We run aerial survey crews who work from fields and forest tracks with no runway.
We need a battery-powered fixed-wing mapping drone that takes off and lands vertically, carries a stabilised camera and travels in a van.

1. **Payload:** 2 kg, including the camera and its mount. The camera is our stock block, 26 x 40 x 70 mm and 130 g, with two lugs 52 mm apart. It must see all round, from the horizon to straight down.
2. **Flight:** at least 60 minutes on one charge at about 24 m/s, including take-off and landing.
3. **Take-off mass:** under 25 kg, the limit of our operating category.
4. **Batteries:** two of our 22.2 V, 28 Ah packs, giving 44.4 V. Each is 236 x 95 x 75 mm and weighs 3.25 kg. Crews must be able to change them without taking the wing off.
5. **Size:** span up to 3.7 m and length up to 2.2 m. For the van, no piece may be longer than 1.6 m.
6. **Loads:** 3.8 g in flight at full mass. It must survive touchdown at 1.5 m/s, even on one end first, with nothing permanently bent and the camera clear of the ground.
7. **Weather:** strong sun, light rain and air up to 40 °C.
8. **Safety:** a person beside the aircraft must be able to disable every motor from outside.
9. **Volume and cost:** 150 a year, at a factory cost of no more than 12,000 dollars each.
10. **Maker:** a light plastics, wood and metal workshop. It has no facility for composite lay-up, and tooling must pay for itself within a year's output.

# The design

**What sixty minutes leaves for the motors**

I size everything for 24 kg, which leaves 1 kg below the limit. The packs hold 44.4 x 28 = 1,243 Wh, of which I use 80%, or 995 Wh.

Each of four 559 mm rotors carries 59 N in hover. The ideal power is 59^1.5 / √(2 x 1.225 x 0.245) = 0.58 kW a rotor. At 60% overall efficiency, the four draw 3.9 kW. A plain multicopter would therefore stay up for 15 minutes, so a wing must carry the cruise.

**Lift rotors that stop, and one pusher**

Tilting the lift rotors forward would save the pusher. But their propellers have 183 mm of pitch and need 7,900 rpm merely to keep pace with 24 m/s, with no thrust left. Tilt pivots would also have to carry full lift. I use four fixed lift motors and a pusher with 254 mm of pitch.

Each lift motor gives 10.3 kg of thrust, 41 kg in all, or 1.7 times the full mass. The drives are direct, at 1.6 N m in hover and 3.2 N m peak.

Taking lift over drag as 12, cruise needs 20 N. At 70% propeller efficiency that is 0.67 kW, or 0.8 N m at 8,000 rpm, against the pusher's rated 1.2 N m.

**Where the booms and discs fit**

Two booms, 1,000 mm apart, carry the lift motors. The inner blade tips pass 228 mm from the centreline and the pusher's reach 216 mm, so the discs clear by 12 mm seen from above. The rear discs stop about 19 mm behind the centre wing.

The rotors lean outward by 6 degrees. In hover this gives each a yaw moment of 59 x sin 6° x 0.496 = 3 N m, which adds to its 1.6 N m of reaction torque. It costs 0.5% of the lift.

A front rotor at full thrust bends its 30 x 28 mm carbon boom tube by 101 N x 0.41 m = 41 N m. That is about 70 MPa at the drilled section.

An inverted V-tail closes the booms into a frame and needs only two moving surfaces. A stabiliser with two fins would add a third.

**A long wing in van-sized pieces**

The wing spans 3.3 m with 0.90 m² of area. At 2.4 m, induced drag would be (3.3 / 2.4)² = 1.9 times as high, about 5 N more in cruise.

Two half wings would each be 1,650 mm long, too long for the van. I split the wing into a 1,080 mm centre and two outer panels. With its joiner, an outer panel is 1,410 mm long. The joints lie outboard of the booms, so rotor loads don't cross them.

At 3.8 g, with no relief from the wing's own weight, the 24.9 x 21 mm main joiner sees 133 N m, or 177 MPa. The 29 x 25 mm centre spar sees 307 N m at the fuselage, or 286 MPa.

**Skins without lay-up**

Carbon sandwich skins would be lighter, but the maker can't laminate. Injection moulding would need large tools for 21 shells. Even at an assumed 60,000 dollars, one tool adds 400 dollars to each aircraft in its first year.

So these shells are ASA, which withstands sun, vacuum formed on one-sided tools and trimmed on a router. That asks for draft, open shapes and bonded seams. The hull is 1.5 mm thick, the wing skins 1 mm over routed foam cores. Laser-cut plywood makes the hull's frames and the ribs. Printing makes the wing tips, tail ends and fittings, whose shapes would each need another tool.

ASA grows with heat and carbon hardly does. Over 495 mm and 30 K they differ by about 1.3 mm. Each spar is therefore bonded at one end or near the middle, and slides elsewhere with 2 mm of room, or 4 mm at the end of the long outer rear spar.

Highly loaded metal pieces are 7075-T6: the bows, tail couplings and tail joiner. The boom hangers and motor saddles are milled 6061-T6.

**Moving the surfaces**

Ailerons and ruddervators hang on aramid fabric bonded under the outer skin. An aileron at full throw and 25 m/s asks about 383 Pa x 0.0030 m³ x 0.4 = 0.46 N m. Its servo is rated 0.4 N m on an 18 mm arm. The horn's working lever stays near 25 mm at both ends of travel, which gives at least 0.55 N m. A ruddervator has about half the hinge load and the same servo.

**Landing on two tapered springs**

Two 42 mm wide bows of 7075-T6 replace legs and dampers. They are 8 mm thick at the seat and taper to 4 mm, so the whole leg stores energy. Each is laser cut, rolled, drilled and reamed, then milled to its taper. The screw holes are staggered, so no section has two.

With all of a 1.5 m/s landing on the front bow, and the rotors carrying two thirds of the weight, I estimate 940 N on each toe. At the outer screw that is 940 x 171 / 400 mm³ = 402 MPa, against about 500 at yield. The stress peak at the hole's edge comes on top, and I have yet to work it out.

**The camera under the nose**

A 114 mm ball turns endlessly in pan through a slip ring, and tilts 30 degrees up and 90 down. Both motors drive directly. A 0.4 kg ball hung 5 mm off its axis needs 0.02 N m, against 0.08 rated in tilt. Pan carries no weight and needs about 0.02 N m to reach 120 degrees/s in 0.1 s, against 0.15 rated. Four silicone dampers isolate the 0.55 kg head.

**Current, leads and the stop**

All motors at peak draw 4 x 57 + 60 = 288 A. The pack plugs are rated 250 A and 380 A peak, so this is for seconds only. Separate fuses protect each boom and the pusher.

Blind-mate connectors join as the wing and booms are bolted together. Looms run through the cores, and the tail leads inside the boom tubes. Three latching buttons, in the nose and both wing tips, are in series, and each breaks the enable lines of all five motor controllers. Bought parts include motors, controllers, servos, autopilot, radio and carbon tubes.

**Building and servicing**

Frames and decks form a skeleton, and the hull halves close over it. The wing, booms and tail are built separately, then bolted or coupled on. Propellers go on last.

In the field, one lock screw frees each outer panel, and two ring nuts free the tail. Both packs lift out under the canopy, which one screw holds.

**Check against the brief**

- **Payload:** lift met, with 41 kg of thrust for 24 kg, though the full payload moves the balance about 23 mm forward. The trim for that must be calculated before release. The stock camera fits: the ball's face takes its two lugs at 52 mm. The complete gimbal weighs about 0.8 kg. Another payload can use the collar's four M4 inserts in its place, but that mounting is to be tested.
- **View:** missed in part. Pan is endless and tilt runs from 30 degrees up to 90 down, but looking level to the rear, the bows' legs and the pusher cover some of the picture. Clearing it would take retracting legs and a ball hung below the pusher's disc, so before release I ask the buyer: may the aircraft turn when the crew wants that view?
- **Flight:** to be tested. Two minutes of hover leave 865 Wh. A cruise draw of about 810 W gives 64 minutes, and that rests on the assumed drag.
- **Mass:** to be confirmed by weighing. My allocation was 20 kg, but the piece-by-piece estimate is 22.7 kg, and 24 with full payload. Formed skins and metal bows are the price of avoiding lay-up.
- **Packs:** met, at 44.4 V and with the wing in place. Each 236 mm pack slides 140 mm forward and lifts through an opening 256 mm long.
- **Size:** met. Span is 3.30 m of the 3.7 allowed, length 1.97 m of 2.2, or 2.00 m with the front rotors turning. The largest piece in the van is the body with its booms: 1.51 m long, and 1.57 m across the parked blades, against 1.6.
- **Flight load:** to be tested on a loaded wing.
- **Landing:** to be tested. The ball stands 63 mm up and may sink 55, and its dampers may give 5 more. That is the tightest clearance: 3 mm on flat ground and nothing for ruts, so taller bows have to be worked out before release.
- **Weather:** to be tested. Seams, canopy and antennas are sealed, but the motors are open. Pack and controller temperatures in 40 °C air are still to be measured. The outer rear spar's 4 mm of slip covers about 48 K of cooling, where 2 mm would cover only 24 K.
- **Stop:** met, with the circuit still to be tested. With the rotors turning, the nose button can be reached only from ahead, between the front discs. Each wing tip therefore has a stop button in series with it, which a person beside the aircraft reaches 1.64 - 0.79 = 0.85 m outboard of the discs. It sits 6 mm inside the tip's end, away from knocks. A break in that circuit would stop the motors in flight, so it has to be tested under vibration. There is no main contactor, so only pulling a pack plug opens the supply.
- **Volume:** not shown yet. 150 a year is about three aircraft a week, and the forming, cutting and printing hours for that have to be added up.
- **Cost:** not costed. One-sided tools, bought tubes and shared servos serve it. A priced parts list must show whether it stays within 12,000 dollars, and whether the tools pay for themselves over 150 aircraft.

Sideslip would disturb a single static port, so there is one on each side of the nose, joined through a tee by hoses of equal length. Airspeed also needs flight calibration. The retracting legs and the lower ball aren't in the model: it has fixed legs with the ball under the nose.

design.py (build123d, millimetres) builds the pieces and their assembly, and ends with product, the parts list, where each made piece names the folder of its shop programs. Its other words: bodies: what moves as one, the first standing still; joins: how the copies of a body hold; joints: a tree, each at 0 in the pose drawn; loops: pins that close a linkage; cables: drawn only; order: each copy with the way it comes from, and how far; show: about six seconds of the product at work; yearly: how many are made in a year; spec: the ratings, loads, sizes and flows of such a product; drives: what moves each axis; tools: tool points with their payload; balances: it walks, flies, swims or balances. Part 1 of 5:

FILE: design.py
"""Twin-boom VTOL mapping aircraft: four lift rotors, a pusher, an inverted V-tail and a camera ball.

Aircraft coordinates: x forward from the firewall, y to the left wing, z up from the booms' axis.
"""

import functools
import math
from bisect import bisect
from itertools import accumulate

from build123d import *


# ---------------------------------------------------------------- general
STANCE, BOOM_HEIGHT = 0.75, 333  # nose-up angle on the bows; the booms' axis above the floor
GLUE = 0.15  # bond line between a skin and its frame
RIM = GLUE / 2  # a formed shell stops this short of its seam
FIT, PRINT_FIT = 0.1, 0.3  # play of a bonded or sliding tube on the diameter, and in a printed hole
PLY, FRAME_PLY, DECK_PLY, HARD_PLY = 3, 4, 6, 12  # plywood thicknesses
TAB = 20  # width of the tabs that key decks into frames
CLEAR = {2: 2.4, 2.2: 2.5, 2.5: 2.9, 2.9: 3.2, 3: 3.4, 4: 4.5, 5: 5.5}  # clearance holes by screw size
PILOT = {2.2: 1.7, 2.9: 2.3}  # pilot holes of the tapping screws
PITCH = {2: 0.4, 2.5: 0.45, 3: 0.5, 4: 0.7, 5: 0.8, 6: 1, 8: 1.25}
INSERT_D, INSERT_L = 5, 8  # M4 heat-set insert
TEE = {3: (4.5, 9, 4), 4: (5.5, 12, 6), 6: (8, 14, 6)}  # flanged inserts, bonded into plywood: hole, flange, length
SLIP = 2  # ASA grows with heat and carbon does not: each tube is bonded at one place and has this much room to slide, the outer rear spar twice as much

# ---------------------------------------------------------------- fuselage
HULL_WALL = 1.5
HULL = [  # x, half width, bottom, top, chine height, fullness above, fullness below, lean at the chine
    (0, 40, -59, 32, -13, 2.3, 2.4, 0),
    (48, 51, -81, 36, -13, 2.3, 2.5, 0),
    (112, 64, -106, 41, -13, 2.3, 2.6, 0),
    (175, 76, -125, 45, -13, 2.3, 2.7, 0.02),
    (240, 86, -138, 47, -13, 2.4, 2.8, 0.03),
    (300, 93, -148, 50, -13, 2.5, 2.9, 0.04),
    (400, 101, -156, 58, -14, 2.6, 2.9, 0.04),
    (555, 106, -162, 65, -15, 2.6, 2.9, 0.04),
    (670, 106, -165, 68, -17, 2.4, 2.9, 0.04),
    (750, 106, -167, 72, -18, 2.3, 2.9, 0.04),
    (815, 105, -168, 77, -20, 2.2, 2.9, 0.05),
    (875, 102, -169, 78, -24, 2.2, 2.9, 0.06),
    (943, 96, -168, 69, -30, 2.2, 2.9, 0.08),
    (1007, 86, -165, 52, -37, 2.2, 2.8, 0.1),
    (1070, 71, -156, 25, -46, 2.2, 2.6, 0.14),
    (1127, 51, -138, -10, -59, 2.1, 2.4, 0.18),
    (1166, 29, -117, -40, -72, 2, 2.2, 0.16),
    (1183, 16, -103, -61, -80, 2, 2.1, 0.08),
    (1192, 8, -93, -77, -85, 2, 2, 0),
]
KEEL_DRAFT = 0.05  # the belly rises from its seam, so that each half leaves its tool
HULL = [(*row, KEEL_DRAFT) for row in HULL]
NOSE_X, NOSE_R, NOSE_Z = HULL[-1][0], HULL[-1][1], HULL[-1][4]
NOSE_CONE, PITOT_D, PITOT_OUT = 8, 5, 22
TRIM_R = 10.5  # corners of the openings that are routed from the side
CANOPY_X, CANOPY_Z, CANOPY_SLOPE, SEAM = 730, 34, 7, 1
CANOPY_SCREW_X, HOOK_X = 30, 318  # along the canopy's rim
CANOPY_CORNER, CORNER_Y, CANOPY_FRAME_X = 36, 56, 22  # its rear corners from above: radius, where they begin; its frame starts clear of them
GUTTER, GUTTER_WALL, GASKET_T = (-9, 9, 4.5), 1.5, 1.5  # under the rear seam: from, to, depth; the foam on the sill
GUTTER_CORNER_Y = 69  # its corner blocks end square here, where they are still a wall thick
SILL_BARS = ((-9, 44), (300, 314), (356, 376))  # cross bars of the sill, from and to
TONGUE_Y, TONGUE_W = 48, 16  # the canopy frame's two tongues
FIREWALL_X, GEAR_FRAME_X, REAR_FRAME_X, MAIN_FRAME_X, BAY_FRAME_X, TRAY_FRAME_X, NOSE_FRAME_X = 4, 202, 306, 602, 717, 801, 1075
SHELF_Z, FLOOR_Z, DECK_Z, TRAY_Z = -42, -111.5, 25, -138.5  # middle planes of the decks
HULL_LAP, HULL_STRIP_T = 12, 1.5  # each half laps so far on the strips behind its seams
KEEL_STRIPS = ((9, 198), (310, 598), (606, 713), (805, 874), (1013, 1071), (1079, 1165))  # between the frames and blocks
CROWN_STRIPS = ((9, 198), (206, 268), (618, 672))
SKIN_SCREWS = ((100, 33), (260, 41))  # x and z of the screws on the rear deck; each holds a mount for cable ties
PUSHER_Z, PUSHER_PCD, PUSHER_SEAT, PUSHER_HUB = -13, 30, 58, 14
PUSHER_FEET = (52, 36)  # screws of the pusher's plate, reached from outside
BOW_W, BOW_T, BOW_FLAT = 42, 8, 42
BOW_BENDS = ((46, 73), (24, 270), (-52, 8 * BOW_T))  # knee, leg and toe: angle, radius of the upper face; the toe is as tight as the rolls bend it
BOW_THIGH, BOW_TOE = 8, 6  # straights after the knee and at the toe
BOW_TAPER = (BOW_T, 6.5, 6.3, 4.5, 4.2, 4)  # thickness where seat, knee, thigh, leg, shin and toe end
BOW_CHAMFER, BOW_HOLE_MOUTH = 0.4, 4.9  # breaks the cut edges; the holes' chamfer on the underside, across
BOWS = {"rear": (266, -132), "front": (757, -158)}  # x, and z of the bow's top
BOW_SCREWS = [(x, way * y) for x, y in ((-11, 34), (11, 20)) for way in (1, -1)]  # staggered, so that no section has two holes
BLOCK_T = 4  # a belly block over its bow
NOTCHES = {"rear": (208, 300), "front": (723, 791)}  # belly cut-outs for the blocks, from and to
STUB_AERIAL_X, PUCK_X, DOME_X = 226, 690, 570
DOME_D = 48  # the satellite dome, bonded all round into the wing's skin against rain
PUCK_NOTCH = (28, HULL_WALL + 0.4)  # length and depth of the cut across the crown that the puck's lead passes
PACK, PACK_X = (236, 95, 75), 758  # one 6S pack, and its place for balance
PAD_T, STRAP_W, STRAP_T, STRAP_XS = 2, 25, 1.5, (786, 850)  # both straps close under the open canopy
GIRTH_Z, STAY_Z, FRONT_STOP_H = 3, 27, 24  # the strap round the upper pack, the stay of the rear stop, the lower pack's front stop
BOARD, BOARD_CORNER, BOARD_T, BOARD_HOLES, BOARD_X = (140, 104), 3, 1.6, (130, 94), 520  # power board
BOARD_PADS = {  # where the leads meet the power board, about its middle
    "battery +": (56, 0), "battery -": (56, -30), "pusher +": (-42, 0), "pusher -": (-56, 0),
    "left +": (2, 44), "left -": (-14, 44), "right +": (2, -44), "right -": (-14, -44),
    "regulator": (50, 45), "autopilot": (-34, 45), "button": (-52, 45), "radio": (-44, -45), "gimbal": (-32, -45),
}
LEAD_HOLES = {"battery": 6, "left": 4.8, "right": 4.8, "pusher": 3.8}  # the heavy leads are soldered through the board
FUSE_LINKS = {"left": ((18, 14), (18, 44)), "right": ((18, -14), (18, -44)), "pusher": ((4, 0), (-26, 0))}  # holes of each branch's bolt-down fuse
FUSE_HOLE = 5.3
LOW_M, LOW_L, LOW_AF, LOW_DEPTH = 3, 10, 5.5, 5.0  # standoffs under the board
HIGH_M, HIGH_PITCH, HIGH_L, HIGH_STUD, HIGH_AF, HIGH_DEPTH = 3, 0.5, 30, 6, 5.5, 6  # and over it
PACK_PLUG_AT, FUSE, FUSE_X = (72, -30), (56, 22, 18), 619  # y and z on the plug frame; the fuse's holder on the tray
ARMING_X, ARMING_Z, ARMING_SEAT, ARMING_D, CUP_D = 1106, -70, 51, 12, 22  # the stop button, nearly flush in the left side of the nose
STATIC_X, STATIC_Z, STATIC_D = ARMING_X, ARMING_Z + 25, 1.5  # the static ports, above the button and opposite, where the skin has the free air's pressure
HOSE_TEE_Z = STATIC_Z + 10  # the tee that joins their hoses, on the nose frame
STATIC_HOSE, CUP_EAR = 3, 12  # the port's hose, and the width of the cup's ear that it is bonded into
PACK_PLUG, SIGNAL_PLUG = (40, 20, 30), (22, 9, 12)  # bodies of the keyed connectors
TWIST_LAY, TWIST_R, TWIST_TURNS = 74, 4.5, 2  # the main leads run as twisted pairs under the compass
WING_PLUG, WING_PLUG_Z, WING_PLUG_NOSE = (52, 14, 18), 38, 6  # blind-mate pairs under the wing, and where their halves meet

# ---------------------------------------------------------------- wing and tail
SKIN = 1
EDGE = 0.7  # each skin's height at the trailing edge
STRAIGHT, HINGE = 0.7, 0.75  # parts of the chord: where the section runs straight, and the hinge line
WING_Z, INCIDENCE = 43.5, 1.25
WING_NOSE, CHORD, TIP_NOSE, TIP_CHORD = 612, 330, 398, 160
JOINT_Y, HALF_SPAN, TIP_CAP = 540, 1650, 24
WING_UP, WING_DOWN = 0.08, 0.045  # the section above and below its chord, as parts of it
MAIN_SPAR, REAR_SPAR = (475, 4.8), (382, 3.4)  # x and z
MAIN_TUBE, REAR_TUBE, MAIN_JOINER, REAR_JOINER = (27, 25), (16, 14), (24.9, 21), (13.9, 10)  # outside, bore
CENTRE_TUBE = (29, 25)
MAIN_REACH, REAR_REACH = 300, 200  # how far the joiners enter each side
CENTRE_SPAR_L = 2 * (JOINT_Y - SLIP)
CABLE_X, CABLE_Z = 426, 4.5
POST_Y, BOLTS = 45, ((345, 8, 25), (565, 24, 40))  # the wing's bolts: x, the grip in the rib, length
POST_TOP, POST_D, POST_FLANGE = 47.5, 12, 20
BUSH_D, BUSH_PILOT, BUSH_CUP, BUSH_FLOOR = 8, 3, (12, 10), 1.5  # the bush that takes each bolt's preload; its cup lines the well
CORE_EDGE, CORE_WAY, SERVO_WAY = 1.5, (56, -6.5, 15), (32, 10)  # foam cores: least thickness; cable ways: width, floor and roof
CORE_FIT = 0.3  # round a spar in its core, on the diameter
CORE_FACE, CORE_WALL = 3, 8  # foam that a lightening cell leaves under the skin, and between two cells
CENTRE_CELLS, OUTER_CELL_XS = ((334, 367), (496, 546), (552, 584)), (368, 396, 455, 495)  # x of their walls, beside the spars
OUTER_CELL_YS = ((566, 740), (748, 920), (1040, 1240), (1248, 1450), (1482, 1604))
LOCK_X, LOCK_Y, LOCK_Z, LOCK_W, LOCK_T = 553, 520, 6, 18, 4  # the tongue that locks an outer panel
LOCK_FACE, JOINT_COVER, JOINT_COVER_XS, JOINT_COVER_SCREWS = (16, 20), (32, 20), (382, 452), 25  # the fittings on the wing beside each joint
AILERON, AILERON_SERVO = (680, 1450), 1000
TIP_STOP, STOP_NOTCH = (352, 1640, 2.3), 30  # seat of the stop button in a wing tip, and the width of the notch that keeps it inside the tip's end
STOP_RUN, STOP_WAY = (419, 406, 1485), 5.5  # its lead: x at the joint, x ahead of the rear spar, y where it turns to the tip; depth of its way in the core
TAIL_NOSE, TAIL_CHORD, TAIL_UP, TAIL_ANGLE, TAIL_TOP = -466, 235, 0.0475, 37, 308
TAIL_PANEL, RUDDERVATOR_SERVO, TAIL_BEND = (32, 494), 150, 40
TAIL_SPAR, TAIL_PIN, TAIL_TUBE, TAIL_PIN_D = 56, 140, (12, 10), 6  # behind the leading edge
TAIL_JOINER, TAIL_JOINER_D, TAIL_JOINER_L, TAIL_LOCK_Y = 99, 10, 120, 9
TAIL_NOSE_LAP, TAIL_STRIP_L = 12, 229  # two strips back each leading edge
TAPE, TAPE_W, HINGE_GAP, END_GAP = 0.5, 7.5, 1, 2.5  # fabric hinge: thickness, each leg; gaps at the hinge and the ends
WEB_AHEAD, TRAY_BACK = 11, 9  # hinge web ahead of the hinge, and a surface's tray behind it
HORN_ROOT = (-40, -16)  # behind the hinge
HORN_HOLE, HORN_T, ARM, LINK, BALL_W = (-8, -27), 2, 18, 17, 3.5
HORN_RIB_Y = -BALL_W - HORN_T - DECK_PLY / 2
SERVO, SERVO_AXIS, SERVO_Y, SERVO_LUGS = (30, 32, 10), 7.5, -7.5, ((-10.5, -13), (25.5, -13), (7.5, -42.5))
COVER, COVER_AT, COVER_T, COVER_SCREWS, COVER_SUNK = (66, 64), (7, -22), 1.5, (58, 56), 0.9
SERVO_BAY = (-60, 16)  # faces of the ribs on each side of a servo, from its pushrod

# ---------------------------------------------------------------- booms
BOOM_Y, BOOM_WALL = 500, 1
BOOM = [  # as HULL
    (-197, 18, -18, 18, 0, 2, 2, 0),
    (-150, 19, -18, 19, 0, 2, 2, 0),
    (-110, 24, -18, 21, 0, 2.2, 2.1, 0.04),
    (-72, 37, -18, 22, 0, 2.7, 2.2, 0.08),
    (-42, 45, -18, 23, 0, 3, 2.3, 0.08),
    (-17, 47, -18, 24, 0, 3, 2.3, 0.08),
    (10, 45, -18, 27, 0, 3, 2.3, 0.08),
    (42, 37, -18, 30, 0, 2.9, 2.3, 0.08),
    (80, 29, -18, 31, 0, 2.8, 2.3, 0.08),
    (110, 28, -18, 31, 0, 2.8, 2.3, 0.08),
    (265, 28, -18, 31, 0, 2.8, 2.3, 0.08),
    (340, 28, -18, 36, 0, 2.8, 2.3, 0.08),
    (420, 28, -18, 38, 0, 2.8, 2.3, 0.08),
    (510, 28, -18, 37, 0, 2.8, 2.3, 0.08),
    (600, 28, -18, 37, 0, 2.8, 2.3, 0.08),
    (650, 28, -18, 31, 0, 2.8, 2.3, 0.08),
    (715, 28, -18, 25, 0, 2.8, 2.3, 0.08),
    (870, 28, -18, 25, 0, 2.8, 2.3, 0.08),
    (905, 32, -18, 24, 0, 2.8, 2.3, 0.08),
    (940, 43, -18, 23, 0, 3, 2.3, 0.08),
    (975, 47, -18, 22, 0, 3, 2.3, 0.08),
    (1001, 43, -18, 21, 0, 3, 2.3, 0.08),
    (1018, 33, -13, 18, 0, 2.6, 2.2, 0.08),
    (1029, 20, -8, 12, 0, 2.2, 2.1, 0.08),
    (1034, 8, -4, 5, 0, 2, 2, 0.08),
]
BOOM_TUBE, BOOM_TUBE_X, TAIL_TUBE_X = (30, 28), (-243, 999), (-560, -291)
ROTOR_XS, CANT, MOTOR_WELL = (-17, 975), 6, 78
SADDLE_T, SADDLE_PITCH, SADDLE_SCREWS, SADDLE_TOP, SADDLE_EAR, RING_WALL = 8, 40, 39, 17, 8.5, 1.5
MOTOR_PLATE_D, MOTOR_PLATE_T, MOTOR_PCD, PROP_PCD, COUNTERSINK = 68, 4, 32, 20, 9.2
MOTOR_D, MOTOR_H, MOTOR_LEAD_Y, HUB_H = 72, 31, 26.5, 8
LIFT_PROP, PUSHER_PROP = (559, 183, 58), (432, 254, 36)  # diameter, pitch, widest chord: 22 x 7.2 and 17 x 10 inches
HANGER_T, HANGER_W = 14, 12
RING_PIN = (3, 8)  # a dowel sets each saddle and hanger on the tube, whose holes are drilled in one line in a jig
FORMER_XS = {"rear": (120, 256), "front": (724, 860)}
BOOM_LAP, BOOM_STRIP_T, BOOM_STRIP_ENDS = 10, 1.2, (-120, 998)  # each shell laps so far on the strips behind its seams
ESC, ESC_SCREWS, ESC_LUG, ESC_FINS = (72, 30, 17), 82, 9, 6  # lift motor controller: body, screws' pitch, height of its lugs, depth of its fins
ESC_XS, ESC_Y, ESC_Z = [sum(xs) / 2 for xs in FORMER_XS.values()], -17, 4  # in the boom's inboard side, at 0.7 of each rotor's radius
ESC_WINDOW, WINDOW_R, CRADLE_L = 96, 5.2, 128  # the window's length and corners
CRADLE_WAY = (-9.5, 17)  # the leads pass through the cradle between these heights
ROD_AERIAL_X, LAMP_X, AERIAL_FOOT = 243, 2, (22, 18, 8)
PARKED = (90, 95, 90, 87)
COLLAR_D, COLLAR_L, COLLAR_THREAD, NUT_D, NUT_L = 36, 32, 13, 41, 23  # tail coupling, M36 x 1.5
SLEEVE_L, NOSE_D, SPIGOT_FLANGE, KEY_X, RIVET_X = 60, 24, (33, 3), -251, -225  # inside
KEY_TURN, KEY_PLATE = 35, (14, 2)
POD = [  # as HULL
    (-702, 3, -8, -2, -5, 2, 2, 0),
    (-686, 9, -14, 6, -4, 2, 2, 0),
    (-660, 14, -19, 13, -3, 2, 2, 0),
    (-620, 17, -21, 17, -2, 2, 2, 0),
    (-570, 19, -21, 19, -1, 2, 2, 0),
    (-510, 19, -20, 19, 0, 2, 2, 0),
    (-455, 18, -18, 18, 0, 2, 2, 0),
]

# ---------------------------------------------------------------- camera ball, about its centre
BALL_X, BALL_Z, BALL_R = 945, -225, 57
BALL_HALF, BALL_SEAM, BALL_WALL = 34.2, 22, 2
CHEEK = (35, 40)  # inner and outer face
CAP_R, CAP_SCREW_R, CAP_BOSS, CAP_FACE = 40, 34.5, 22, 50
NECK_D, NECK = 82, (42, 68)
COLLAR_HALF, COLLAR_TOP, DAMPERS, DAMPER_H, DAMPER_Z = 64, 70, (94, 40), 15, 75  # inside
COLLAR_RIM = (47, 11)  # radius and height
PAN_MOTOR, TILT_MOTOR = (46, 22, 12, 26, 32, 3), (35, 16, 6, 14, 19, 2.5)  # diameter, height, bore, rotor and stator bolt circles, thread
FACE_SCREWS, CAMERA_LUGS, CAMERA_SEAT, WINDOW = (44, 72), 52, 34, (34, 2)
AXLE_PCD, BEARING = 22, (12, 21, 5)  # bearing 6801
SEAT_D, SEAT_LIP, SEAT_WAY = 24, 1, 19  # its seat: outside, and the shoulder's thickness and bore
SLIP_RING = (11, 14, 20)  # capsule in the pan motor's bore: diameter, length, flange

LOW = (Align.CENTER, Align.CENTER, Align.MIN)
HIGH = (Align.CENTER, Align.CENTER, Align.MAX)
STAND = Pos(0, 0, BOOM_HEIGHT) * Rot(0, -STANCE, 0)
WING = Pos(0, 0, WING_Z) * Rot(0, -INCIDENCE, 0)
CANOPY = Pos(CANOPY_X, 0, CANOPY_Z) * Rot(0, CANOPY_SLOPE, 0)
LEFT_BOOM = Pos(0, BOOM_Y, 0)
TAIL_TILT = Rot(TAIL_ANGLE, 0, 0)
RIGHT_TAIL = Pos(0, -BOOM_Y, 0) * TAIL_TILT
GIMBAL = Pos(BALL_X, 0, BALL_Z)
UPRIGHT = Location(Plane.XZ)  # a rib: its x along the chord, its y up
ACROSS = Location(Plane.YZ)  # a frame: its x to the left, its y up


# ================================================================ shapes that several pieces share
def row_at(rows, x):
    """A table's sizes at x, on curves that pass through its rows and never overshoot them."""
    k = min(max(bisect([r[0] for r in rows], x) - 1, 0), len(rows) - 2)
    step = rows[k + 1][0] - rows[k][0]
    t = (x - rows[k][0]) / step

    def rate(j, i):
        return (rows[j + 1][i] - rows[j][i]) / (rows[j + 1][0] - rows[j][0])

    def slope(j, i):
        p, q = rate(max(j - 1, 0), i), rate(min(j, len(rows) - 2), i)
        return 2 * p * q / (p + q) if p * q > 0 else 0

    if not 0 <= t <= 1:
        return [rows[k][i] + rate(k, i) * t * step for i in range(1, 5)] + list(rows[0 if t < 0 else -1][5:])
    return [
        (1 + 2 * t) * (1 - t) ** 2 * rows[k][i] + t * t * (3 - 2 * t) * rows[k + 1][i]
        + step * t * (1 - t) * ((1 - t) * slope(k, i) - t * slope(k + 1, i))
        for i in range(1, len(rows[0]))
    ]


def station(rows, x, inset=0):
    """The section at x, that far under the outer surface."""
    if not inset:
        return row_at(rows, x)
    near = [(row_at(rows, x + inset * math.sin(a)), inset * math.cos(a)) for a in (k * math.pi / 24 for k in range(-11, 12))]
    return [min(r[0] - d for r, d in near), max(r[1] + d for r, d in near), min(r[2] - d for r, d in near), *row_at(rows, x)[3:]]


def quarter(section, up, count=10):
    """Points (y, z) from the chine to the crown or the keel."""
    half, bottom, top, mid, above, below, lean, *keel = section
    power, end, draft = (above, top, 0) if up else (below, bottom, sum(keel))
    points = []
    for k in range(count + 1):
        c, s = abs(math.cos(k * math.pi / 2 / count)), math.sin(k * math.pi / 2 / count)
        r = (c**power + s**power) ** (-1 / power)
        points.append((half * r * c * (1 - lean * r * s), mid + (end - mid + draft * half * r * c) * r * s))
    return points


def half_width(rows, x, z, inset):
    section = station(rows, x, inset)
    side = quarter(section, False, 120)[::-1] + quarter(section, True, 120)[1:]
    k = min(max(bisect([p[1] for p in side], z), 1), len(side) - 1)
    (y0, z0), (y1, z1) = side[k - 1 : k + 1]
    return max(y0 + (y1 - y0) * (z - z0) / (z1 - z0), 0)


def skin_height(rows, x, y, up, inset):
    """The crown's or the keel's z, at y from the middle."""
    side = quarter(station(rows, x, inset), up, 120)[::-1]
    k = min(max(bisect([p[0] for p in side], abs(y)), 1), len(side) - 1)
    (y0, z0), (y1, z1) = side[k - 1 : k + 1]
    return z0 + (z1 - z0) * (abs(y) - y0) / (y1 - y0)


def curve(points):
    return Edge.make_spline([Vector(p) for p in points], parameters=list(range(len(points))))


def closed(*edges):
    """A face bounded by these edges in turn, with straight lines across the gaps."""
    gaps = [(a @ 1, b @ 0) for a, b in zip(edges, edges[1:] + edges[:1])]
    ring = []
    for edge, (a, b) in zip(edges, gaps):
        ring += [edge] + ([Edge.make_line(a, b)] if (a - b).length > 1e-5 else [])
    return Face(Wire(ring))


def arch(section, up, place):
    """The curve from one chine over the crown, or under the keel, to the other."""
    side = quarter(section, up)
    points = side + [(-y, z) for y, z in side[-2::-1]]
    return curve([place(y, z) for y, z in (points if up else points[::-1])])


def ring_section(section, place):
    """The whole outline; a keel is a crease between two curves."""
    side = quarter(section, False)
    keel = [curve([place(-y, z) for y, z in side]), curve([place(y, z) for y, z in side[::-1]])]
    return closed(arch(section, True, place), *(keel if len(section) > 7 else [arch(section, False, place)]))


def stations(rows, first, last, step=15):
    """Places for a loft's sections: at even steps along the outline, and closer together at both ends."""
    dx = (last - first) / 1000
    sizes = [row_at(rows, first + k * dx)[:3] for k in range(1001)]
    run = [0, *accumulate(math.hypot(dx, max(abs(q - p) for p, q in zip(a, b))) for a, b in zip(sizes, sizes[1:]))]
    count = round(run[-1] / step)
    marks = [mark * run[-1] / count for mark in sorted([*range(1, count), 1 / 6, 0.5, 1.5, count - 1.5, count - 0.5, count - 1 / 6])]
    spots = [(bisect(run, s) - 1, s) for s in marks]
    return [first, *(first + dx * (k + (s - run[k]) / (run[k + 1] - run[k])) for k, s in spots), last]


def streamlined(rows, first, last, inset=0):
    with BuildPart() as body:
        loft([ring_section(station(rows, x, inset), lambda y, z: (x, y, z)) for x in stations(rows, first, last)])
    return body.part


def prism(sketch, low, high, plane=Plane.XY):
    """A sketch on that plane, drawn out from low to high along its normal."""
    with BuildPart() as body:
        extrude(plane.offset(low).location * sketch, amount=high - low, dir=plane.z_dir)
    return body.part


def plate(sketch, thickness):
    """A flat piece, about its middle plane."""
    return prism(sketch, -thickness / 2, thickness / 2)


def placed(shape, place):
    """The shape, rebuilt in the coordinates that place leads to."""
    with BuildPart() as body:
        add(shape.transform_shape(Matrix(place.wrapped.Transformation())))
    return body.part


def opposite(shape):
    with BuildPart() as body:
        add(shape)
        mirror(about=Plane.XZ, mode=Mode.REPLACE)
    return body.part


def turned(*outline):
    """A round piece about z, from its outline (radius, z)."""
    with BuildPart() as body:
        with BuildSketch(Plane.XZ):
            Polygon(*outline, align=None)
        revolve(axis=Axis.Z)
    return body.part


def grid(dx, dy, x=0, y=0):
    return [(x + i * dx / 2, y + j * dy / 2) for i in (-1, 1) for j in (-1, 1)]


def ring_of(diameter, count=4, start=0):
    return [tuple(Vector(diameter / 2, 0).rotate(Axis.Z, start + 360 * k / count))[:2] for k in range(count)]


def facing(origin, way):
    """A place whose z points that way."""
    way = Vector(way).normalized()
    return Location(Plane(origin, x_dir=(0, 1, 0) if abs(way.X) > 0.9 else Vector(1, 0, 0) - way * way.X, z_dir=way))


# ================================================================ wing and tail panels
def fullness(u):
    """The section's height at u of the chord, as a part of its greatest."""
    if u < 0.3:
        return (0.2969 * math.sqrt(u) - 0.126 * u - 0.3516 * u**2 + 0.2843 * u**3 - 0.1015 * u**4) * 9.997
    return 1 - 2.5 * (u - 0.3) ** 2 if u < STRAIGHT else 2 * (1 - u)


class Panel:
    """A straight-tapered surface: chord along -x, span along y, its skins parting at z = 0."""

    def __init__(self, ends, datum, nose, sweep, chord, taper, up, down):
        self.ends, self.datum, self.sweep, self.taper = ends, datum, sweep, taper
        self.root_nose, self.root_chord, self.ratio = nose, chord, {1: up, -1: down}

    def nose(self, y):
        return self.root_nose - self.sweep * (y - self.datum)

    def chord(self, y):
        return self.root_chord - self.taper * (y - self.datum)

    def part_of_chord(self, x, y):
        return (self.nose(y) - x) / self.chord(y)

    def point(self, y, u, side, inset=0):
        """On the upper (1) or lower (-1) surface, or that far under it."""

        def outer(v):
            lift = EDGE * (1 - max(1 - v / STRAIGHT, 0) ** 2)
            return Vector(self.nose(y) - v * self.chord(y), y, side * (self.ratio[side] * self.chord(y) * fullness(v) + lift))

        run = (outer(u + 1e-5) - outer(u - 1e-5)).normalized() if u else Vector(0, 0, side)
        return outer(u) - Vector(run.Z, 0, -run.X) * (side * inset)

    def runout(self, y, side, inset):
        """Where the surface at that depth meets the parting plane."""
        return 1 + self.point(y, 1, side, inset).Z / (2 * side * self.ratio[side] * self.chord(y))

    def flank(self, y, side, inset=0, to=1, back=False, place=lambda p: p):
        points = [place(self.point(y, min(to, STRAIGHT) * (k / 18) ** 2, side, inset)) for k in range(19)]
        tail = [points[-1], place(self.point(y, to, side, inset))]
        edges = [curve(points[::-1] if back else points)]
        if to > STRAIGHT:
            edges.append(Edge.make_line(*(tail[::-1] if back else tail)))
        return edges[::-1] if back else edges

    def section(self, y, inset=0, to=1, place=lambda p: p):
        return closed(*self.flank(y, 1, inset, to, place=place), *self.flank(y, -1, inset, to, True, place))

    def skin(self, side):
        """One formed skin, before it is trimmed."""
        faces = []
        for y in (self.ends[0] + RIM, self.ends[1] - RIM):
            edge = self.point(y, 1, side)
            inner = self.flank(y, side, SKIN, self.runout(y, side, SKIN), back=True)
            faces.append(closed(*self.flank(y, side), Edge.make_line(edge, (edge.X, y, 0)), *inner))
        with BuildPart() as body:
            loft(faces, ruled=True)
            split(bisect_by=Plane((0, 0, side * RIM), z_dir=(0, 0, side)))
        return body.part

    def rib_outline(self, y, thickness, end=None):
        """What fits between the skins on both faces of a rib; end: the x where it is cut off."""
        small = y + thickness / 2 if self.taper else y
        inset = SKIN + GLUE + (0 if self.taper else self.sweep * thickness / 2 * 0.4)
        to = 0.9 if end is None else self.part_of_chord(end, small)
        return self.section(small, inset, to, lambda p: Vector(p.X, p.Z))


OUTER_SPAN = HALF_SPAN - JOINT_Y
CENTRE = Panel((-JOINT_Y, JOINT_Y), 0, WING_NOSE, 0, CHORD, 0, WING_UP, WING_DOWN)
OUTER = Panel((JOINT_Y, HALF_SPAN - TIP_CAP), JOINT_Y, WING_NOSE, (WING_NOSE - TIP_NOSE) / OUTER_SPAN, CHORD, (CHORD - TIP_CHORD) / OUTER_SPAN, WING_UP, WING_DOWN)
HINGE_SWEEP = OUTER.sweep - HINGE * OUTER.taper  # the tail has the same, so that both take one servo frame
FIN = Panel(TAIL_PANEL, 0, TAIL_NOSE, HINGE_SWEEP, TAIL_CHORD, 0, TAIL_UP, TAIL_UP)
SWEPT = Vector(-HINGE_SWEEP, 1, 0).normalized()


class Control:
    """A hinged surface with its servo and linkage, in its panel's coordinates."""

    def __init__(self, panel, ends, rod_y, reach, rod, up, down, stands, lip):
        self.panel, self.ends, self.rod_y, self.rod, self.lip = panel, ends, rod_y, rod, lip
        self.up, self.down, self.stands = up, down, stands
        on_skin = panel.point(rod_y, HINGE, 1)
        along = (panel.point(rod_y + 1, HINGE, 1) - on_skin).normalized()
        normal = along.cross(panel.point(rod_y, 1, 1) - on_skin).normalized()
        origin = on_skin - normal * (SKIN + TAPE / 2)
        self.hinge = Location(Plane(origin, x_dir=along.cross(normal), z_dir=normal))  # y is the hinge axis
        self.surface = self.hinge * Rot(0, stands, 0)
        spot = origin + Vector(SWEPT.Y, -SWEPT.X, 0) * (reach + COVER_AT[0])
        u = panel.part_of_chord(spot.X, spot.Y)
        middle = panel.point(spot.Y, u, -1)
        inward = (panel.point(spot.Y, u - 0.12, -1) - panel.point(spot.Y, u + 0.12, -1)).cross(along).normalized()
        forward = along.cross(inward)
        axis = middle - forward * COVER_AT[0] + inward * (COVER_SUNK + COVER_T + SERVO[2] / 2)
        self.servo = Location(Plane(axis - along * (axis - origin).dot(along), x_dir=forward, z_dir=inward))  # y is the servo's axis

    def hinge_x(self, y):
        return self.panel.point(y, HINGE, 1).X

    def linkage(self, angle):
        """The arm's angle, and the two ball centres, in the hinge's coordinates."""
        centre = (self.hinge.inverse() * self.servo).position
        horn = (Rot(0, angle, 0) * Pos(HORN_HOLE[0], 0, HORN_HOLE[1])).position
        gap = horn - centre
        opening = math.acos((ARM**2 + gap.length**2 - self.rod**2) / (2 * ARM * gap.length))
        turn = math.degrees(math.atan2(-gap.X, -gap.Z) - opening)
        return turn, centre + (Rot(0, turn, 0) * Pos(0, 0, -ARM)).position, horn

    def skin_trim(self, side):
        """What is routed out of a skin: the surface's bay, and underneath the servo's cover."""
        ahead = HINGE_GAP / 2 if side > 0 else self.lip
        ends = (self.ends[0] - END_GAP, self.ends[1] + END_GAP)
        ends = [y if self.panel.ends[0] + 10 < y < self.panel.ends[1] - 10 else y + 100 * way for y, way in zip(ends, (-1, 1))]
        with BuildSketch() as trim:
            Polygon(*[(self.hinge_x(y) + dx, y) for y, dx in ((ends[0], ahead), (ends[1], ahead), (ends[1], -150), (ends[0], -150))], align=None)
            fillet(trim.vertices(), 1.6)
            if side < 0:
                middle = (self.servo * Pos(*COVER_AT, -SERVO[2] / 2 - COVER_T)).position
                with Locations((middle.X, middle.Y)):
                    RectangleRounded(COVER[0] + 1, COVER[1] + 1, 4.5, rotation=math.degrees(math.atan(HINGE_SWEEP)))
        return trim.sketch

    def end_y(self, k, x):
        """The surface's root (0) or tip (1) edge, which runs with the airflow, in the hinge's coordinates."""
        plane = Plane(self.hinge)
        return (self.ends[k] - plane.origin.Y - plane.x_dir.Y * x) / plane.y_dir.Y

    def lower_z(self, x, y):
        """The panel's lower surface, in the hinge's coordinates."""
        a, b, c = ((self.hinge.inverse() * Pos(self.panel.point(at, u, -1))).position for at, u in ((self.ends[0], HINGE), (self.ends[0], 1), (self.ends[1], 1)))
        n = (b - a).cross(c - a)
        return a.Z - (n.X * (x - a.X) + n.Y * (y - a.Y)) / n.Z

    def top_outline(self):
        edge = [(self.hinge.inverse() * Pos(self.panel.point(y, 1, 1))).position for y in self.ends]
        with BuildSketch() as outline:
            Polygon((-HINGE_GAP / 2, self.end_y(0, 0)), (-HINGE_GAP / 2, self.end_y(1, 0)), *[(p.X, p.Y) for p in edge[::-1]], align=None)
        return outline.sketch

    def tray_body(self, inset, over):
        """The tray under the top skin, solid, carried on that far over its rim."""
        top, y = TAPE / 2 + over, self.end_y(0, 0)
        root = Vector(0, y, self.lower_z(0, y))
        floor = Vector(root.Z - self.lower_z(1, y), root.Z - self.lower_z(0, y + 1), 1).normalized()
        with BuildPart() as body:
            with Locations((0, (self.end_y(0, 0) + self.end_y(1, 0)) / 2, top)):
                Box(400, self.ends[1] - self.ends[0] + 100, 60, align=HIGH)
            walls = [(root, floor), (Vector(-TRAY_BACK, 0, 0), Vector(-1, 0, 0.18))]
            walls += [(Vector(0, self.end_y(k, 0), 0), Vector(way * (self.end_y(k, 0) - self.end_y(k, 1)), way, 0.1)) for k, way in ((0, 1), (1, -1))]
            for point, inward in walls:
                split(bisect_by=Plane(point + inward.normalized() * inset, z_dir=inward))
            fillet([e for e in body.edges() if e.center().Z < top - 0.01], 2.4 - inset)
        return body.part

    def tray_trim(self):
        """The horn's slot, and the rear edge where it would run out thinner than half the skin."""
        level, ys = TAPE / 2 - RIM - SKIN / 2, (self.end_y(0, 0) - 40, self.end_y(1, 0) + 40)
        edge = [((level - self.lower_z(0, y)) / (self.lower_z(1, y) - self.lower_z(0, y)), y) for y in ys]
        with BuildSketch() as trim:
            with Locations((sum(HORN_ROOT) / 2, -BALL_W - HORN_T / 2)):
                SlotCenterToCenter(HORN_ROOT[1] - HORN_ROOT[0], HORN_T + 0.4)
            Polygon(*edge, *[(x - 80, y) for x, y in edge[::-1]], align=None)
        return trim.sketch

    def horn_rib(self):
        """A wedge beside the horn's root, which leads its moment into both skins."""
        rear, front = HORN_ROOT
        with BuildSketch() as wedge:
            Polygon((front, TAPE / 2), (rear, TAPE / 2), *[(x, self.lower_z(x, HORN_RIB_Y) + SKIN + GLUE) for x in (rear, front)], align=None)
        return plate(wedge.sketch, DECK_PLY)

    def tray_blank(self):
        with BuildPart() as tray:
            add(self.tray_body(0, 3))
            add(self.tray_body(SKIN, 4), mode=Mode.SUBTRACT)
            split(bisect_by=Plane.XY.offset(TAPE / 2 - RIM), keep=Keep.BOTTOM)
        return tray.part

    def tape_length(self):
        return round(self.end_y(1, 0) - self.end_y(0, 0)) - 12

    def tape_place(self):
        return self.hinge * Pos(0, (self.end_y(0, 0) + self.end_y(1, 0)) / 2, 0)

    def web_place(self, y):
        return Location(Plane((self.hinge_x(y) + WEB_AHEAD, y, 0), x_dir=SWEPT, z_dir=(SWEPT.Y, -SWEPT.X, 0)))

    def web_outline(self, first, last):
        corners = []
        for y, side in ((first, -1), (last, -1), (last, 1), (first, 1)):
            u = self.panel.part_of_chord(self.hinge_x(y) + WEB_AHEAD - PLY / 2, y)
            corners.append(((y - first) / SWEPT.Y, self.panel.point(y, u, side, SKIN + GLUE / 2).Z))
        with BuildSketch() as outline:
            Polygon(*corners, align=None)
        return outline.sketch

    def rib_end(self, y):
        return self.hinge_x(y) + WEB_AHEAD + PLY / 2 + 0.15

    def servo_ribs(self):
        return [self.servo.position.Y + face + way * PLY / 2 for face, way in zip(SERVO_BAY, (-1, 1))]

    def places(self):
        """Where the parts of the linkage stand."""
        turn, near, far = self.linkage(self.stands)
        centre = (self.hinge.inverse() * self.servo).position
        rod = self.hinge * Location(Plane(near, x_dir=Vector(0, 1, 0).cross(far - near), z_dir=far - near))
        balls = [self.hinge * facing(p, (0, 1, 0)) for p in (near, far)]
        under = self.servo * Pos(0, 0, -SERVO[2] / 2 - COVER_T) * Rot(180, 0, 0)
        return {
            "case": [self.servo],
            "arm": [self.hinge * Pos(centre) * Rot(0, turn, 0)],
            "cover": [self.servo * Pos(0, 0, -(SERVO[2] + COVER_T) / 2)],
            "frame": [self.servo * Pos(0, 0, (PLY - SERVO[2]) / 2)],
            "servo screws": [under * Pos(x, -y) for x, y in SERVO_LUGS],
            "cover screws": [under * Pos(x, -y) for x, y in grid(*COVER_SCREWS, *COVER_AT)],
            "horn": [self.surface * Pos(0, -BALL_W - HORN_T / 2, 0) * UPRIGHT],
            "horn rib": [self.surface * Pos(0, HORN_RIB_Y, 0) * UPRIGHT],
            "rod nuts": [rod * Pos(0, 0, LINK), rod * Pos(0, 0, self.rod - LINK) * Rot(0, 180, 0)],
            "rod": [rod * Pos(0, 0, 10)],
            "links": [rod, rod * Pos(0, 0, self.rod) * Rot(0, 180, 0)],
            "balls": balls,
            "ball screws": [b * Pos(0, 0, 2.5) for b in balls],
        }


AILERONS = Control(OUTER, AILERON, AILERON_SERVO, reach=96, rod=100, up=22, down=28, stands=15, lip=4)
RUDDERVATORS = Control(FIN, (TAIL_PANEL[0] + END_GAP, TAIL_PANEL[1] - END_GAP), RUDDERVATOR_SERVO, reach=65, rod=70, up=28, down=20, stands=22, lip=-1)
AILERON_RIBS, SERVO_RIBS, SERVO_RIB_XS = (AILERON[0] - 8, AILERON[1] + 8), AILERONS.servo_ribs(), (394, 474)
TAIL_RIBS = [TAIL_PANEL[0] + PLY / 2, *RUDDERVATORS.servo_ribs(), 315, TAIL_PANEL[1] - PLY / 2]
MAIN_SLEEVE_END, REAR_SPAR_END = 920, 1462
AILERON_WEB = (AILERON_RIBS[0] + PLY / 2 + 0.15, AILERON_RIBS[1] - PLY / 2 - 0.15)
TAIL_WEB = (TAIL_PANEL[0] + 0.15, TAIL_PANEL[1] - 0.15)


def trimmed(blank, trim, plane=Plane.XY):
    """A formed shell with its openings routed out."""
    with BuildPart() as shell:
        add(blank)
        add(prism(trim, -150, 150, plane), mode=Mode.SUBTRACT)
    return shell.part


def bolt_in_wing(x, z):
    return (WING.inverse() * Pos(x, 0, z)).position


WING_PLUG_YS = [y - (HARD_PLY + WING_PLUG[1] + FIT) / 2 for y in (POST_Y, BOOM_Y)]  # each against the inboard face of a bolt rib
LOCK_SEAT = LOCK_Z + LOCK_T / 2 + 6
JOINT_BAY = JOINT_Y - DECK_PLY - BOOM_Y - HARD_PLY / 2  # between the outer bolt rib and the end rib


def centre_trim(side):
    with BuildSketch() as trim:
        for x, grip, length in BOLTS:
            spots = [(bolt_in_wing(x, POST_TOP + (grip + 6) * (side > 0)).X, way * y) for y in (POST_Y, BOOM_Y) for way in (1, -1)]
            with Locations(spots):
                Circle(BUSH_CUP[0] / 2 + 0.2 if side > 0 else 10.5)
        if side > 0:
            for x, size in ((LOCK_X, LOCK_FACE), *((x, JOINT_COVER) for x in JOINT_COVER_XS)):
                with Locations((x, LOCK_Y), (x, -LOCK_Y)):
                    RectangleRounded(size[0] + 0.8, size[1] + 0.8, 3.4)
            with Locations((DOME_X, 0)):
                Circle(DOME_D / 2 + GLUE)
        else:
            with Locations([(CABLE_X, way * y) for y in WING_PLUG_YS for way in (1, -1)]):
                RectangleRounded(WING_PLUG[0] + 4, WING_PLUG[1] + 3, 4)
    return trim.sketch


def make_centre_upper_skin():
    return trimmed(CENTRE.skin(1), centre_trim(1))


def make_centre_lower_skin():
    return trimmed(CENTRE.skin(-1), centre_trim(-1))


def wing_rib_sketch(panel, y, thickness, cables=(44, 18)):
    """The holes for the spars are eased to their tubes with a sanding mandrel."""
    outline = panel.rib_outline(y, thickness)
    with BuildSketch() as rib:
        add(outline)
        with Locations(REAR_SPAR):
            Circle((REAR_TUBE[0] + 2 * FIT) / 2, mode=Mode.SUBTRACT)
        with Locations(MAIN_SPAR):
            Circle((CENTRE_TUBE if panel is CENTRE else MAIN_TUBE)[0] / 2 + FIT, mode=Mode.SUBTRACT)
        if cables:
            with Locations((CABLE_X, CABLE_Z)):
                SlotOverall(*cables, mode=Mode.SUBTRACT)
    return rib.sketch


def make_centre_rib():
    """Halves the middle bay, which has no core; it stops behind the dome."""
    with BuildSketch() as rib:
        add(wing_rib_sketch(CENTRE, 0, PLY))
        with Locations((DOME_X - 27, 0)):
            Rectangle(100, 100, align=(Align.MIN, Align.CENTER), mode=Mode.SUBTRACT)
    return plate(rib.sketch, PLY)


def bolt_rib_sketch():
    """A thick rib with flat seats for two posts below and two bushes above."""
    with BuildSketch() as rib:
        add(wing_rib_sketch(CENTRE, 0, HARD_PLY))
        for x, grip, length in BOLTS:
            for z, width, align in ((POST_TOP, HANGER_T + 2, Align.MAX), (POST_TOP + grip, BUSH_CUP[0] + 1, Align.MIN)):
                seat = bolt_in_wing(x, z)
                with Locations(Location((seat.X, seat.Z), -INCIDENCE)):
                    Rectangle(width, 30, align=(Align.CENTER, align), mode=Mode.SUBTRACT)
    return rib.sketch


def bolt_rib_holes():
    return [(UPRIGHT.inverse() * WING.inverse() * Pos(x, 0, POST_TOP + grip), grip) for x, grip, length in BOLTS]


def make_bolt_rib():
    with BuildPart() as rib:
        add(plate(bolt_rib_sketch(), HARD_PLY))
        for seat, grip in bolt_rib_holes():
            with Locations(seat):
                Cylinder(BUSH_D / 2, 2 * grip + 4, mode=Mode.SUBTRACT)
    return rib.part


def bush_outline(k):
    """Outside, from the pilot's end to the cup's rim; z = 0 is the seat on the rib."""
    x, grip, length = BOLTS[k]
    seat = bolt_in_wing(x, POST_TOP + grip)
    rim = round(CENTRE.point(0, CENTRE.part_of_chord(seat.X, 0), 1).Z - seat.Z)
    r, end = (BUSH_D - FIT) / 2, -grip - BUSH_PILOT
    return [(r - 0.4, end), (r, end + 0.4), (r, 0), (BUSH_CUP[0] / 2, 0), (BUSH_CUP[0] / 2, rim)]


def bolt_bush(k):
    """Bonded into the rib and sealed to the skin. It bottoms in the post or hanger, so the wood takes flight loads only: 5 MPa at 3.8 g."""
    outline = bush_outline(k)
    well = [(BUSH_CUP[1] / 2, outline[-1][1]), (BUSH_CUP[1] / 2, BUSH_FLOOR), (CLEAR[5] / 2, BUSH_FLOOR)]
    return turned((CLEAR[5] / 2, outline[0][1]), *outline, *well)


def make_rear_bush():
    return bolt_bush(0)


def make_front_bush():
    return bolt_bush(1)


def joint_rib(panel, y):
    """A rib at the wing's joint: openings for the connector and the locking tongue."""
    with BuildSketch() as rib:
        add(wing_rib_sketch(panel, y, DECK_PLY, cables=None))
        with Locations((CABLE_X, CABLE_Z)):
            Rectangle(SIGNAL_PLUG[0] + 0.3, SIGNAL_PLUG[1] + 0.3, mode=Mode.SUBTRACT)
        with Locations((LOCK_X, LOCK_Z)):
            Rectangle(LOCK_W + 0.3, LOCK_T + 0.4, mode=Mode.SUBTRACT)
        with Locations((516, 5)):
            SlotOverall(34, 16, mode=Mode.SUBTRACT)
    return plate(rib.sketch, DECK_PLY)


def make_end_rib():
    return joint_rib(CENTRE, 0)


def make_root_rib():
    return joint_rib(OUTER, JOINT_Y + DECK_PLY / 2)

def make_lock_block():
    """Bonded between two ribs, over the tongue; its face comes up flush with the skin and closes the screw's well."""
    with BuildPart() as block:
        for size, radius, inset in (((LOCK_FACE[0] + 10, JOINT_BAY - FIT), 1, SKIN + GLUE), (LOCK_FACE, 3, 0)):
            with BuildSketch(Plane.XY.offset(LOCK_Z + LOCK_T / 2)) as plan:
                with Locations((LOCK_X, 0)):
                    RectangleRounded(*size, radius)
            add(extrude(plan.sketch, amount=30, mode=Mode.PRIVATE) & extrude(CENTRE.section(0, inset, 0.5), amount=JOINT_BAY, both=True, mode=Mode.PRIVATE))
        with Locations((LOCK_X, 0, LOCK_SEAT)):
            Cylinder(CLEAR[4] / 2, 20, align=HIGH, mode=Mode.SUBTRACT)
            Cylinder(4.25, 20, align=LOW, mode=Mode.SUBTRACT)
    return block.part


def on_wing(x):
    """A place on the upper skin beside the joint, whose z points out of it."""
    u = CENTRE.part_of_chord(x, 0)
    return facing(CENTRE.point(LOCK_Y, u, 1), CENTRE.point(0, u, 1, -1) - CENTRE.point(0, u, 1))


def make_joint_cover():
    """Lifts off to show the spar's sliding end."""
    with BuildSketch() as cover:
        RectangleRounded(*JOINT_COVER, 3)
        with GridLocations(JOINT_COVER_SCREWS, 0, 2, 1):
            Circle(CLEAR[2.2] / 2, mode=Mode.SUBTRACT)
    return plate(cover.sketch, SKIN)


def cover_ledge_sketch():
    with BuildSketch() as ledge:
        RectangleRounded(JOINT_COVER[0] + 8, JOINT_BAY - 1, 2)
        RectangleRounded(JOINT_COVER_SCREWS - 8, JOINT_COVER[1] - 5, 2, mode=Mode.SUBTRACT)
    return ledge.sketch


def make_cover_ledge():
    with BuildPart() as ledge:
        add(plate(cover_ledge_sketch(), PLY))
        with GridLocations(JOINT_COVER_SCREWS, 0, 2, 1):
            Hole(PILOT[2.2] / 2)
    return ledge.part


def lock_tongue_sketch():
    shoulder = JOINT_Y + DECK_PLY - LOCK_Y
    with BuildSketch() as tongue:
        half = LOCK_W / 2
        Polygon((3 - half, -9), (half - 3, -9), (half, -4), (half, shoulder), (half + 8, shoulder), (half + 8, shoulder + 10),
                (-half - 8, shoulder + 10), (-half - 8, shoulder), (-half, shoulder), (-half, -4), align=None)
        fillet(tongue.vertices().group_by(Axis.Y)[-1], 2)
    return tongue.sketch


def make_lock_tongue():
    with BuildPart() as tongue:
        add(plate(lock_tongue_sketch(), LOCK_T))
        Hole(4 / 2)  # M4
    return tongue.part


def make_dome_shelf():
    with BuildSketch() as shelf:
        Rectangle(50, 2 * POST_Y - HARD_PLY)
        Circle(5, mode=Mode.SUBTRACT)
    return plate(shelf.sketch, PLY)


def part_rib(y, first, last, top=50):
    """The part of an outer rib between two x, and under that height."""
    outline = OUTER.rib_outline(y, PLY)
    with BuildSketch() as rib:
        add(outline)
        with Locations((first, top)):
            Rectangle(last - first, 100, align=(Align.MIN, Align.MAX), mode=Mode.INTERSECT)
    return plate(rib.sketch, PLY)


def make_aileron_root_rib():
    return part_rib(AILERON_RIBS[0], 0, AILERONS.rib_end(AILERON_RIBS[0]) - 0.5)


def make_aileron_tip_rib():
    return part_rib(AILERON_RIBS[1], 0, AILERONS.rib_end(AILERON_RIBS[1]) - 0.5)


def make_inner_servo_rib():
    return part_rib(SERVO_RIBS[0], *SERVO_RIB_XS, 0)


def make_outer_servo_rib():
    return part_rib(SERVO_RIBS[1], *SERVO_RIB_XS, 0)


class Core:
    """The upper (1) or lower (-1) half of a panel's filling, flat on the chord's plane.

     It backs the seams, and over its widest cell
    the skin bears 9 MPa before it buckles, against 4 MPa at 3.8 g. The spars slide in its waxed channels."""

    def __init__(self, panel, side, ends, spars, ways, cells, openings):
        """spars: (x and z, diameter, the y where it ends); ways: (corners, depth); cells and openings: corners."""
        self.panel, self.side, self.ends, self.spars, self.openings = panel, side, ends, spars, openings
        cells = [(corners, math.floor(min(side * self.surface(y, panel.part_of_chord(x, y)).Z for x, y in corners) - CORE_FACE)) for corners in cells]
        self.pockets = ways + [(corners, depth) for corners, depth in cells if depth >= CORE_FACE]

    def surface(self, y, u):
        return self.panel.point(y, u, self.side, SKIN + GLUE)

    def last(self, y):
        """The part of the chord where it has thinned to its edge."""
        return 1 - (CORE_EDGE - self.side * self.surface(y, 1).Z) / (2 * self.panel.ratio[self.side] * self.panel.chord(y))

    def section(self, y):
        flank = self.panel.flank(y, self.side, SKIN + GLUE, self.last(y))
        return closed(*flank, Edge.make_line(flank[-1] @ 1, ((flank[-1] @ 1).X, y, 0)))

    def part(self):
        sections = [self.section(y) for y in self.ends]
        with BuildPart() as core:
            loft(sections, ruled=True)
            for (x, z), d, end in self.spars:  # a round-ended channel, with straight sides from the flat face to the spar's middle
                with BuildSketch(Plane.XY.offset(z), mode=Mode.PRIVATE) as plan:
                    with Locations((x, end - HALF_SPAN)):
                        SlotCenterToCenter(2 * HALF_SPAN, d + CORE_FIT, rotation=90)
                if self.side > 0:
                    extrude(plan.sketch, amount=-z, mode=Mode.SUBTRACT)
                half = split(plan.sketch, Plane.YZ.offset(x), mode=Mode.PRIVATE)
                revolve(half, Axis((x, 0, z), (0, -self.side, 0)), 180, mode=Mode.SUBTRACT)
            for corners, depth in self.pockets + [(corners, 50) for corners in self.openings]:
                with BuildSketch():
                    Polygon(*corners, align=None)
                    fillet(vertices(), CORE_CORNER)
                extrude(amount=depth, both=True, mode=Mode.SUBTRACT)
        return core.part


CORE_CORNER, CORE_PAST = 5, 20  # corners that the cutter leaves; an open pocket runs on so far
CORE_HALF, CORE_ENDS = (BOOM_Y - POST_Y - HARD_PLY) / 2 - GLUE, (JOINT_Y + 18, OUTER.ends[1] - 11)


def box_corners(x0, x1, y0, y1):
    return [(x0, y0), (x1, y0), (x1, y1), (x0, y1)]


def centre_core(side):
    """About the middle of its bay; the lower half is notched at both ends for a connector, so that it fits either side."""
    reach, (width, floor, roof) = CORE_HALF + CORE_PAST, CORE_WAY
    way = (CABLE_X - width / 2, CABLE_X + width / 2)
    notches = [box_corners(*way, *sorted((end * reach, end * (CORE_HALF - WING_PLUG[1] - 4)))) for end in (1, -1) if side < 0]
    cells = [box_corners(*xs, *sorted((end * CORE_WALL / 2, end * (CORE_HALF - CORE_WALL)))) for xs in CENTRE_CELLS for end in (1, -1)]
    spars = [(MAIN_SPAR, CENTRE_TUBE[0], reach), (REAR_SPAR, REAR_TUBE[0], reach)]
    return Core(CENTRE, side, (-CORE_HALF, CORE_HALF), spars, [(box_corners(*way, -reach, reach), roof if side > 0 else -floor)], cells, notches)


def outer_cells():
    """Along the main spar one each side of it; past the servo one ahead of the rear spar and one behind; one in the tip."""

    def cell(ys, rear, front):
        """An edge under 1 is a part of the chord."""
        return [(OUTER.point(y, x, 1).X if x < 1 else x, y) for x, y in ((rear, ys[0]), (front, ys[0]), (front, ys[1]), (rear, ys[1]))]

    (a, b, c, d), nose, tail = OUTER_CELL_XS, 0.08, 0.62
    bays = [((b, c), (d, nose))] * 2 + [((b, nose),), ((b, nose), (tail, a)), ((tail, nose),)]
    return [cell(ys, *edges) for ys, bay in zip(OUTER_CELL_YS, bays) for edges in bay]


def outer_core(side):
    spars = [(MAIN_SPAR, MAIN_TUBE[0], MAIN_SLEEVE_END + SLIP), (REAR_SPAR, REAR_TUBE[0], REAR_SPAR_END + 2 * SLIP)]
    ys = (AILERON_RIBS[0] - CORE_CORNER - 2, AILERON_RIBS[1] + CORE_CORNER + 2)
    aileron = [(AILERONS.rib_end(y), y) for y in ys] + [(AILERONS.rib_end(y) - 150, y) for y in ys[::-1]]
    bay = box_corners(SERVO_RIB_XS[0] - 9, SERVO_RIB_XS[1] + 6, SERVO_RIBS[0] - 7, SERVO_RIBS[1] + 7)
    if side < 0:
        return Core(OUTER, side, CORE_ENDS, spars, [], outer_cells(), [aileron, bay])
    width, roof = SERVO_WAY
    ways = [(CABLE_X - width / 2, CABLE_X + width / 2, CORE_ENDS[0] - CORE_PAST, SERVO_RIBS[0] + 15), (CABLE_X - 22, CABLE_X + 34, SERVO_RIBS[0] + 4, SERVO_RIBS[1] - 4)]
    (first, last, turn), start = STOP_RUN, SERVO_RIBS[1] - 20
    stop_ways = [[(first - 7, start), (first + 7, start), (last + 7, turn + 5), (last - 7, turn + 5)],
                 box_corners(TIP_STOP[0] - 7, TIP_STOP[0] + 7, OUTER_CELL_YS[-1][1] - 14, CORE_ENDS[1] + CORE_PAST)]
    pockets = [(box_corners(*way), roof) for way in ways] + [(corners, STOP_WAY) for corners in stop_ways]
    return Core(OUTER, side, CORE_ENDS, spars, pockets, outer_cells(), [aileron])


def make_centre_upper_core():
    return centre_core(1).part()


def make_centre_lower_core():
    return centre_core(-1).part()


@functools.cache
def make_left_upper_core():
    return outer_core(1).part()


@functools.cache
def make_left_lower_core():
    return outer_core(-1).part()


def make_right_upper_core():
    return opposite(make_left_upper_core())


def make_right_lower_core():
    return opposite(make_left_lower_core())


def make_aileron_web():
    return plate(AILERONS.web_outline(*AILERON_WEB), PLY)


@functools.cache
def make_left_upper_skin():
    return trimmed(OUTER.skin(1), AILERONS.skin_trim(1))


@functools.cache
def make_left_lower_skin():
    return trimmed(OUTER.skin(-1), AILERONS.skin_trim(-1))


def make_right_upper_skin():
    return opposite(make_left_upper_skin())


def make_right_lower_skin():
    return opposite(make_left_lower_skin())


@functools.cache
def make_left_wing_tip():
    root = OUTER.ends[1]
    sections = []
    for turn in (0, 15, 30, 45, 60, 72, 82):  # the tip rolls over in a quarter ellipse
        y, height = root + TIP_CAP * math.sin(math.radians(turn)), math.cos(math.radians(turn))
        edge = OUTER.nose(y) - OUTER.chord(y)
        sections.append(OUTER.section(y, place=lambda p: Vector(edge + (p.X - edge) * (0.97 + 0.03 * height), y, p.Z * height)))
    with BuildPart() as tip:
        loft(sections)
        loft([OUTER.section(y, SKIN + GLUE, 0.85) for y in (root - 10, root)], ruled=True)  # spigot, bonded between the skins
        with Locations(facing(TIP_STOP, (0, 1, 0))):
            Box(STOP_NOTCH, 60, 20, align=LOW, mode=Mode.SUBTRACT)  # room for a thumb
            Cylinder((ARMING_D + PRINT_FIT) / 2, 40, align=HIGH, mode=Mode.SUBTRACT)  # for the stop button and its lead
    return tip.part


def make_right_wing_tip():
    return opposite(make_left_wing_tip())


# ---------------------------------------------------------------- control surfaces
def make_aileron_skin():
    return plate(AILERONS.top_outline(), SKIN)


def make_ruddervator_skin():
    return plate(RUDDERVATORS.top_outline(), SKIN)


@functools.cache
def make_left_aileron_tray():
    return trimmed(AILERONS.tray_blank(), AILERONS.tray_trim())


def make_right_aileron_tray():
    return opposite(make_left_aileron_tray())


@functools.cache
def make_right_ruddervator_tray():
    return trimmed(RUDDERVATORS.tray_blank(), RUDDERVATORS.tray_trim())


def make_left_ruddervator_tray():
    return opposite(make_right_ruddervator_tray())


TAPE_BEND = 1  # inner radius at the hinge line


def hinge_tape(control):
    free_end = Vector(-TAPE_W, 0).rotate(Axis.Z, -control.stands)
    with BuildPart() as tape:
        with BuildSketch(Plane.XZ):
            with BuildLine():
                FilletPolyline((TAPE_W, 0), (0, 0), free_end, radius=TAPE_BEND + TAPE / 2)
            trace(line_width=TAPE)
        extrude(amount=control.tape_length() / 2, both=True)
    return tape.part


def make_aileron_hinge():
    return hinge_tape(AILERONS)


def make_ruddervator_hinge():
    return hinge_tape(RUDDERVATORS)


def horn_sketch():
    """Its root passes through the tray and is bonded to the horn rib and the top skin."""
    (x, z), (rear, front) = HORN_HOLE, HORN_ROOT
    with BuildSketch() as horn:
        Polygon((rear, TAPE / 2), (rear, -8), (x - 3, z - 4), (x + 4, z - 4), (x + 4, z + 3), (front, -17), (front, TAPE / 2), align=None)
        fillet(horn.vertices().group_by(Axis.Y)[0], 3)
    return horn.sketch


def make_horn():
    with BuildPart() as horn:
        add(plate(horn_sketch(), HORN_T))
        with Locations(HORN_HOLE):
            Hole(2 / 2)  # M2
    return horn.part


def make_aileron_horn_rib():
    return AILERONS.horn_rib()


def make_ruddervator_horn_rib():
    return RUDDERVATORS.horn_rib()


def make_servo_cover():
    with BuildSketch() as cover:
        with Locations(COVER_AT):
            RectangleRounded(*COVER, 4)
        with Locations((0, -BALL_W - 1)):
            SlotOverall(36, 4.5, mode=Mode.SUBTRACT)  # for the arm
        with Locations(grid(*COVER_SCREWS, *COVER_AT)):
            Circle(CLEAR[2] / 2, mode=Mode.SUBTRACT)
        with Locations(list(SERVO_LUGS)):
            Circle(CLEAR[2] / 2, mode=Mode.SUBTRACT)
    return plate(cover.sketch, COVER_T)


def servo_frame_sketch():
    """Bonded between two ribs, skewed by the hinge's sweep."""
    with BuildSketch() as frame:
        corners = [(COVER_AT[0] + dx, face) for dx, face in ((-36, SERVO_BAY[0] + 0.08), (36, SERVO_BAY[0] + 0.08), (36, SERVO_BAY[1] - 0.08), (-36, SERVO_BAY[1] - 0.08))]
        Polygon(*[(x, face / SWEPT.Y - x * HINGE_SWEEP) for x, face in corners], align=None)
        with Locations(COVER_AT):
            RectangleRounded(COVER_SCREWS[0] - 8, COVER[1], 5, mode=Mode.SUBTRACT)
    return frame.sketch


def make_servo_frame():
    with BuildPart() as frame:
        add(plate(servo_frame_sketch(), PLY))
        with Locations(grid(*COVER_SCREWS, *COVER_AT)):
            Hole(2 / 2)  # M2
    return frame.part


# ---------------------------------------------------------------- tail
TAIL_SPAN = TAIL_TOP / math.sin(math.radians(TAIL_ANGLE))  # from the boom's axis to the corner
